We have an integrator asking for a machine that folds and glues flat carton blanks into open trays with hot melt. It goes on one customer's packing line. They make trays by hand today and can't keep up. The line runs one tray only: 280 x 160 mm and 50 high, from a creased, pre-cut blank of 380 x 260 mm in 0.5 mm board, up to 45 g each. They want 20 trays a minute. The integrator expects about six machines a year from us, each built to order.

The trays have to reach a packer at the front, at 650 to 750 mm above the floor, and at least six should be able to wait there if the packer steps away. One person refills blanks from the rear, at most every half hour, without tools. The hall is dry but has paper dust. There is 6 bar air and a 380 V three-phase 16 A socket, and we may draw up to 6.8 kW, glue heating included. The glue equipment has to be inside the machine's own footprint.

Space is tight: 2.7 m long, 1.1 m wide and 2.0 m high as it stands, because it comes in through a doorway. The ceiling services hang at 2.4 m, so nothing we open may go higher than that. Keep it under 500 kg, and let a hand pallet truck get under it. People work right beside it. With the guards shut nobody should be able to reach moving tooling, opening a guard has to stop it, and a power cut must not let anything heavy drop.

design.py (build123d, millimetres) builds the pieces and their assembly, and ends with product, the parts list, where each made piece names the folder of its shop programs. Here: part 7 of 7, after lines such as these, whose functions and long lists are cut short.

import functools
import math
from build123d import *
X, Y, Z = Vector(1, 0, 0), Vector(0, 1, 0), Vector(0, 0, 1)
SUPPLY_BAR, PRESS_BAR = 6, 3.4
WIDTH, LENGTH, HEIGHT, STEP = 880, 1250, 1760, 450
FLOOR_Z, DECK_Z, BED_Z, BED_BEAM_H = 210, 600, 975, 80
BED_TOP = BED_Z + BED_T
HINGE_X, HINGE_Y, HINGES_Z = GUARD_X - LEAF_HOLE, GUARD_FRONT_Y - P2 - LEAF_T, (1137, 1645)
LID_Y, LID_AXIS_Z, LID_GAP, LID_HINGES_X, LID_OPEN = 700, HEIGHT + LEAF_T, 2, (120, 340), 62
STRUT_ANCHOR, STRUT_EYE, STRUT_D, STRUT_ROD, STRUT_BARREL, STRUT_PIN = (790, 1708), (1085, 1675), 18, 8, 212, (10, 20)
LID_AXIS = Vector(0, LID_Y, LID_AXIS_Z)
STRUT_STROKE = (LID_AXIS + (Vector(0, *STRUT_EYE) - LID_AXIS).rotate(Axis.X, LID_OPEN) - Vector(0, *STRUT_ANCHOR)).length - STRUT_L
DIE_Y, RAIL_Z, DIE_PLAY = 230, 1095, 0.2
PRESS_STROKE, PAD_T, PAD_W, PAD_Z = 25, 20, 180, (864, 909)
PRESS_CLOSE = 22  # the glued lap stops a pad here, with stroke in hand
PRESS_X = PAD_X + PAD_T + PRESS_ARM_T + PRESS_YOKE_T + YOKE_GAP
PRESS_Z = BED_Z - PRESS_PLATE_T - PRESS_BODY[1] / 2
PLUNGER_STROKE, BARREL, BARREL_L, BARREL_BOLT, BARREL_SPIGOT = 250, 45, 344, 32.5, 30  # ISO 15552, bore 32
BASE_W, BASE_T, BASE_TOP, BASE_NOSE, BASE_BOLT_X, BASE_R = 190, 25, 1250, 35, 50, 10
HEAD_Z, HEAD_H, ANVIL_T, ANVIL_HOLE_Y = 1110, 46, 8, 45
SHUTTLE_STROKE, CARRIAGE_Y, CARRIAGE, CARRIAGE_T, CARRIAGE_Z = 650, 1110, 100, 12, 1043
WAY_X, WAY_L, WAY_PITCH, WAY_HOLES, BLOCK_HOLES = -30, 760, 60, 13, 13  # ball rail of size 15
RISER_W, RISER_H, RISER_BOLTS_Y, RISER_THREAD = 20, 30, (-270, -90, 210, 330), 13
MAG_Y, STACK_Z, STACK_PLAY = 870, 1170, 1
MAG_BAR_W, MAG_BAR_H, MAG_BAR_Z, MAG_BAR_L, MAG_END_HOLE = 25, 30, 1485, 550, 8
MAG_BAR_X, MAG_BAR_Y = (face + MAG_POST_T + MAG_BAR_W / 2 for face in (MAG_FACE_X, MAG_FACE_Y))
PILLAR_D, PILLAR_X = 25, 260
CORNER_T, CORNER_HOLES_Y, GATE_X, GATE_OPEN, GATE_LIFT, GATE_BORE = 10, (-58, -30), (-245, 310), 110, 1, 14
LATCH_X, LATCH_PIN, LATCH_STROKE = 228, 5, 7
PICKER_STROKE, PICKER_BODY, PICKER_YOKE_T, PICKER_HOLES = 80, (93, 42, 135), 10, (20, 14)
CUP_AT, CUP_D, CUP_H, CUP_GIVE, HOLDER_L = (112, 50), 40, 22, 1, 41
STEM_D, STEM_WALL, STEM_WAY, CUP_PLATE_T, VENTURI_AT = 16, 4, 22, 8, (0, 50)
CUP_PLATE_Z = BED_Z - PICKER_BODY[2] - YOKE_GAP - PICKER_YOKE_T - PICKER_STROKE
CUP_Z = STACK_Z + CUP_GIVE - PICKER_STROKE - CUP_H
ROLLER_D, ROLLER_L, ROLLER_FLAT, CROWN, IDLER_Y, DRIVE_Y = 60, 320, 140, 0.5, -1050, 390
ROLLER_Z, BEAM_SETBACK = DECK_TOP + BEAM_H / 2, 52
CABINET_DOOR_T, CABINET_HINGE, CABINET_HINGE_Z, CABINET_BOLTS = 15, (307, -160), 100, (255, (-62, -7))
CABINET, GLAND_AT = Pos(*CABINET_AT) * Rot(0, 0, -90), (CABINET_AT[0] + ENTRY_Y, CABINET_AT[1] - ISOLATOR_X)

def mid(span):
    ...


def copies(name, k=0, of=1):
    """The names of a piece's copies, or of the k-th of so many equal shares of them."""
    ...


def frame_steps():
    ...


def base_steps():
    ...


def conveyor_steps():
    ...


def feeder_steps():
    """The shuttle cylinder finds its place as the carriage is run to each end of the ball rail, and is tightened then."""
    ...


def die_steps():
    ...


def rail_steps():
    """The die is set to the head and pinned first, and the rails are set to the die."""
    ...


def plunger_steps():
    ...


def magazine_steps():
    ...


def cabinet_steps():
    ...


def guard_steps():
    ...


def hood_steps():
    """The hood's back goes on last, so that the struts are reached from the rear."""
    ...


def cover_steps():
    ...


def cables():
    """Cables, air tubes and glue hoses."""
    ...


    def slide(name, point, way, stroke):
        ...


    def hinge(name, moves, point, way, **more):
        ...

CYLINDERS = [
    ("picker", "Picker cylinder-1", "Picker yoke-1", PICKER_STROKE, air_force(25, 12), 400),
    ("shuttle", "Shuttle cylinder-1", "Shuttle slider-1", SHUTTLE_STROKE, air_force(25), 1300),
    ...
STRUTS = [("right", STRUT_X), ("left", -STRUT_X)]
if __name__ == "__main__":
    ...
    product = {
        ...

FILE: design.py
        "joints": [
            slide("picker", (0, MAG_Y, BED_Z - PICKER_BODY[2]), Z, PICKER_STROKE),
            slide("shuttle", (WAY_X, CARRIAGE_Y, BED_TOP + RISER_H), -Y, SHUTTLE_STROKE),
            slide("plunger", (0, DIE_Y, BASE_TOP), -Z, PLUNGER_STROKE),
            slide("right press", (PRESS_X, DIE_Y, PRESS_Z), -X, PRESS_STROKE),
            slide("left press", (-PRESS_X, DIE_Y, PRESS_Z), X, PRESS_STROKE),
            hinge("belt", "drive roller", (0, DRIVE_Y, ROLLER_Z), X),
            hinge("idler", "idler roller", (0, IDLER_Y, ROLLER_Z), X),
            # The magnets of their switches keep the doors shut, with 18 N each
            hinge("right door", "right door", (HINGE_X, HINGE_Y, mid(HINGES_Z)), Z, range=[0, 180]),
            hinge("left door", "left door", (-HINGE_X, HINGE_Y, mid(HINGES_Z)), -Z, range=[0, 180]),
            # Against the lid's weight, 42 N m shut and 48 open, the struts give 38 and 64; the switch's magnet adds 17 when it is shut
            hinge("lid", "lid", LID_AXIS, X, range=[0, LID_OPEN], holds_by=["Strut barrel-1", "Strut rod-1"]),
            *[hinge(f"{side} strut", f"{side} strut barrel", (x, *STRUT_ANCHOR), X) for side, x in STRUTS],
            *[{**slide(f"{side} strut rod", (x, *STRUT_ANCHOR), Vector(0, *STRUT_EYE) - Vector(0, *STRUT_ANCHOR), STRUT_STROKE), "on": f"{side} strut barrel"} for side, x in STRUTS],
            hinge("gate", "gate", (PILLAR_X, MAG_Y + MAG_BAR_Y, MAG_BAR_Z), -Z, range=[0, GATE_OPEN], after={"lid": LID_OPEN, "latch": LATCH_STROKE}, holds_by=["Latch pin-1", "Corner plate-2"]),
            {**slide("latch", (-LATCH_X, MAG_Y + MAG_BAR_Y, MAG_BAR_Z), Z, LATCH_STROKE), "on": "gate"},
            hinge("cabinet door", "cabinet door", (CABINET * Pos(*CABINET_HINGE, 0)).position, Z, range=[0, 180]),
        ],
        "loops": [{"between": [f"{side} strut rod", "lid"], "at": (x, *STRUT_EYE), "axis": X} for side, x in STRUTS],
        "stops": [
            *[{"joint": joint, "at": end, "between": [moving, fixed]} for joint, fixed, moving, stroke, _, _ in CYLINDERS for end in (0, stroke)],
            {"joint": "right door", "at": 0, "between": ["Door rail-2", "Door stop-1"]},
            {"joint": "left door", "at": 0, "between": ["Door rail-4", "Door stop-1"]},
            {"joint": "right door", "at": 180, "between": ["Hinge door leaf-1", "Hinge post leaf-1"]},
            {"joint": "left door", "at": 180, "between": ["Hinge door leaf-3", "Hinge post leaf-3"]},
            {"joint": "lid", "at": 0, "between": ["Lid-1", "Right hood side-1"]},
            {"joint": "lid", "at": LID_OPEN, "between": ["Strut rod-1", "Strut barrel-1"]},
            {"joint": "gate", "at": 0, "between": ["Magazine gate-1", "Magazine side bar-2"]},
            {"joint": "gate", "at": GATE_OPEN, "between": ["Magazine gate-1", "Magazine side bar-1"]},
            *[{"joint": "latch", "at": end, "between": ["Latch pin-1", "Gate latch-1"]} for end in (0, LATCH_STROKE)],
            *[{"joint": "cabinet door", "at": end, "between": ["Cabinet door-1", "Cabinet case-1"]} for end in (0, 180)],
        ],
        # The cups' bellows and sprung holders give against the stack
        "bends": [[cup, "Blank stack-1"] for cup in copies("Cup")],
        "couples": [{"follows": "idler", "drive": "belt", "between": ["Idler roller-1", "Drive roller-1"], "belt": "Belt-1"}],
        # The plunger's brake is its two piloted check valves, which stop it where it is; it lifts with 415 N
        "drives": [
            *[{"joint": joint, "by": [fixed, moving], "rated": force, "peak": force, "speed": speed, "brake": joint == "plunger"} for joint, fixed, moving, _, force, speed in CYLINDERS],
            {"joint": "belt", "by": ["Gearmotor-1", "Gearmotor output-1"], "rated": 11, "peak": 20, "speed": 280, "brake": False},
        ],
        "tools": [
            {"on": "Plunger head-1", "at": (0, DIE_Y, HEAD_Z), "payload_kg": 0.045},
            {"on": "Cup-1", "at": (CUP_AT[0], MAG_Y + CUP_AT[1], CUP_Z + CUP_H), "payload_kg": 0.045},
        ],
        "cables": cables(),
        "order": (frame_steps() + base_steps() + conveyor_steps() + feeder_steps() + die_steps() + plunger_steps() + rail_steps() + magazine_steps() + cabinet_steps()
                  + guard_steps() + hood_steps() + cover_steps()),
        "show": [
            {"move": {"picker": PICKER_STROKE, "belt": 140}, "seconds": 0.5},
            {"move": {"picker": 0, "belt": 280}, "seconds": 0.5},
            {"move": {"shuttle": SHUTTLE_STROKE, "belt": 560}, "seconds": 1},
            {"move": {"plunger": PLUNGER_STROKE, "shuttle": SHUTTLE_STROKE / 2, "belt": 840}, "seconds": 1},
            {"move": {"right press": PRESS_CLOSE, "left press": PRESS_CLOSE, "shuttle": SHUTTLE_STROKE / 4, "belt": 980}, "seconds": 0.5},
            {"move": {"shuttle": 0, "belt": 1120}, "seconds": 0.5},
            {"move": {"right press": 0, "left press": 0, "belt": 1260}, "seconds": 0.5},
            {"move": {"plunger": 0, "belt": 1540}, "seconds": 1},
        ],
        "carries": [{"on": copies("Stack lip"), "newtons": 400}, {"on": ["Slider bed-1"], "newtons": 50}],  # a full magazine; the trays
        # The set pins' holes are reamed through both pieces once the die is centred on the head
        "tolerances": {"together": [["Bridge", "Back plate"], ["Cantilever arm", "Die bar"]]},
        "spec": {
            "grams": 400000, "size": [None, None, HEIGHT], "volts": 380, "watts": 6800,
            "loads": [{"in": fixed, "bar": PRESS_BAR if "press" in joint else SUPPLY_BAR} for joint, fixed, *_ in CYLINDERS],
            # The vacuum in a cup stem, 0.6 bar below the room; compressed air and glue stay in bought units, tubes and hoses
            "flows": [{"of": "air", "bar": 0.6, "bore": 2.5, "in": (CUP_AT[0], MAG_Y + CUP_AT[1], CUP_Z), "out": (CUP_AT[0], MAG_Y + CUP_AT[1], CUP_PLATE_Z - CUP_PLATE_T)}],
        },
    }
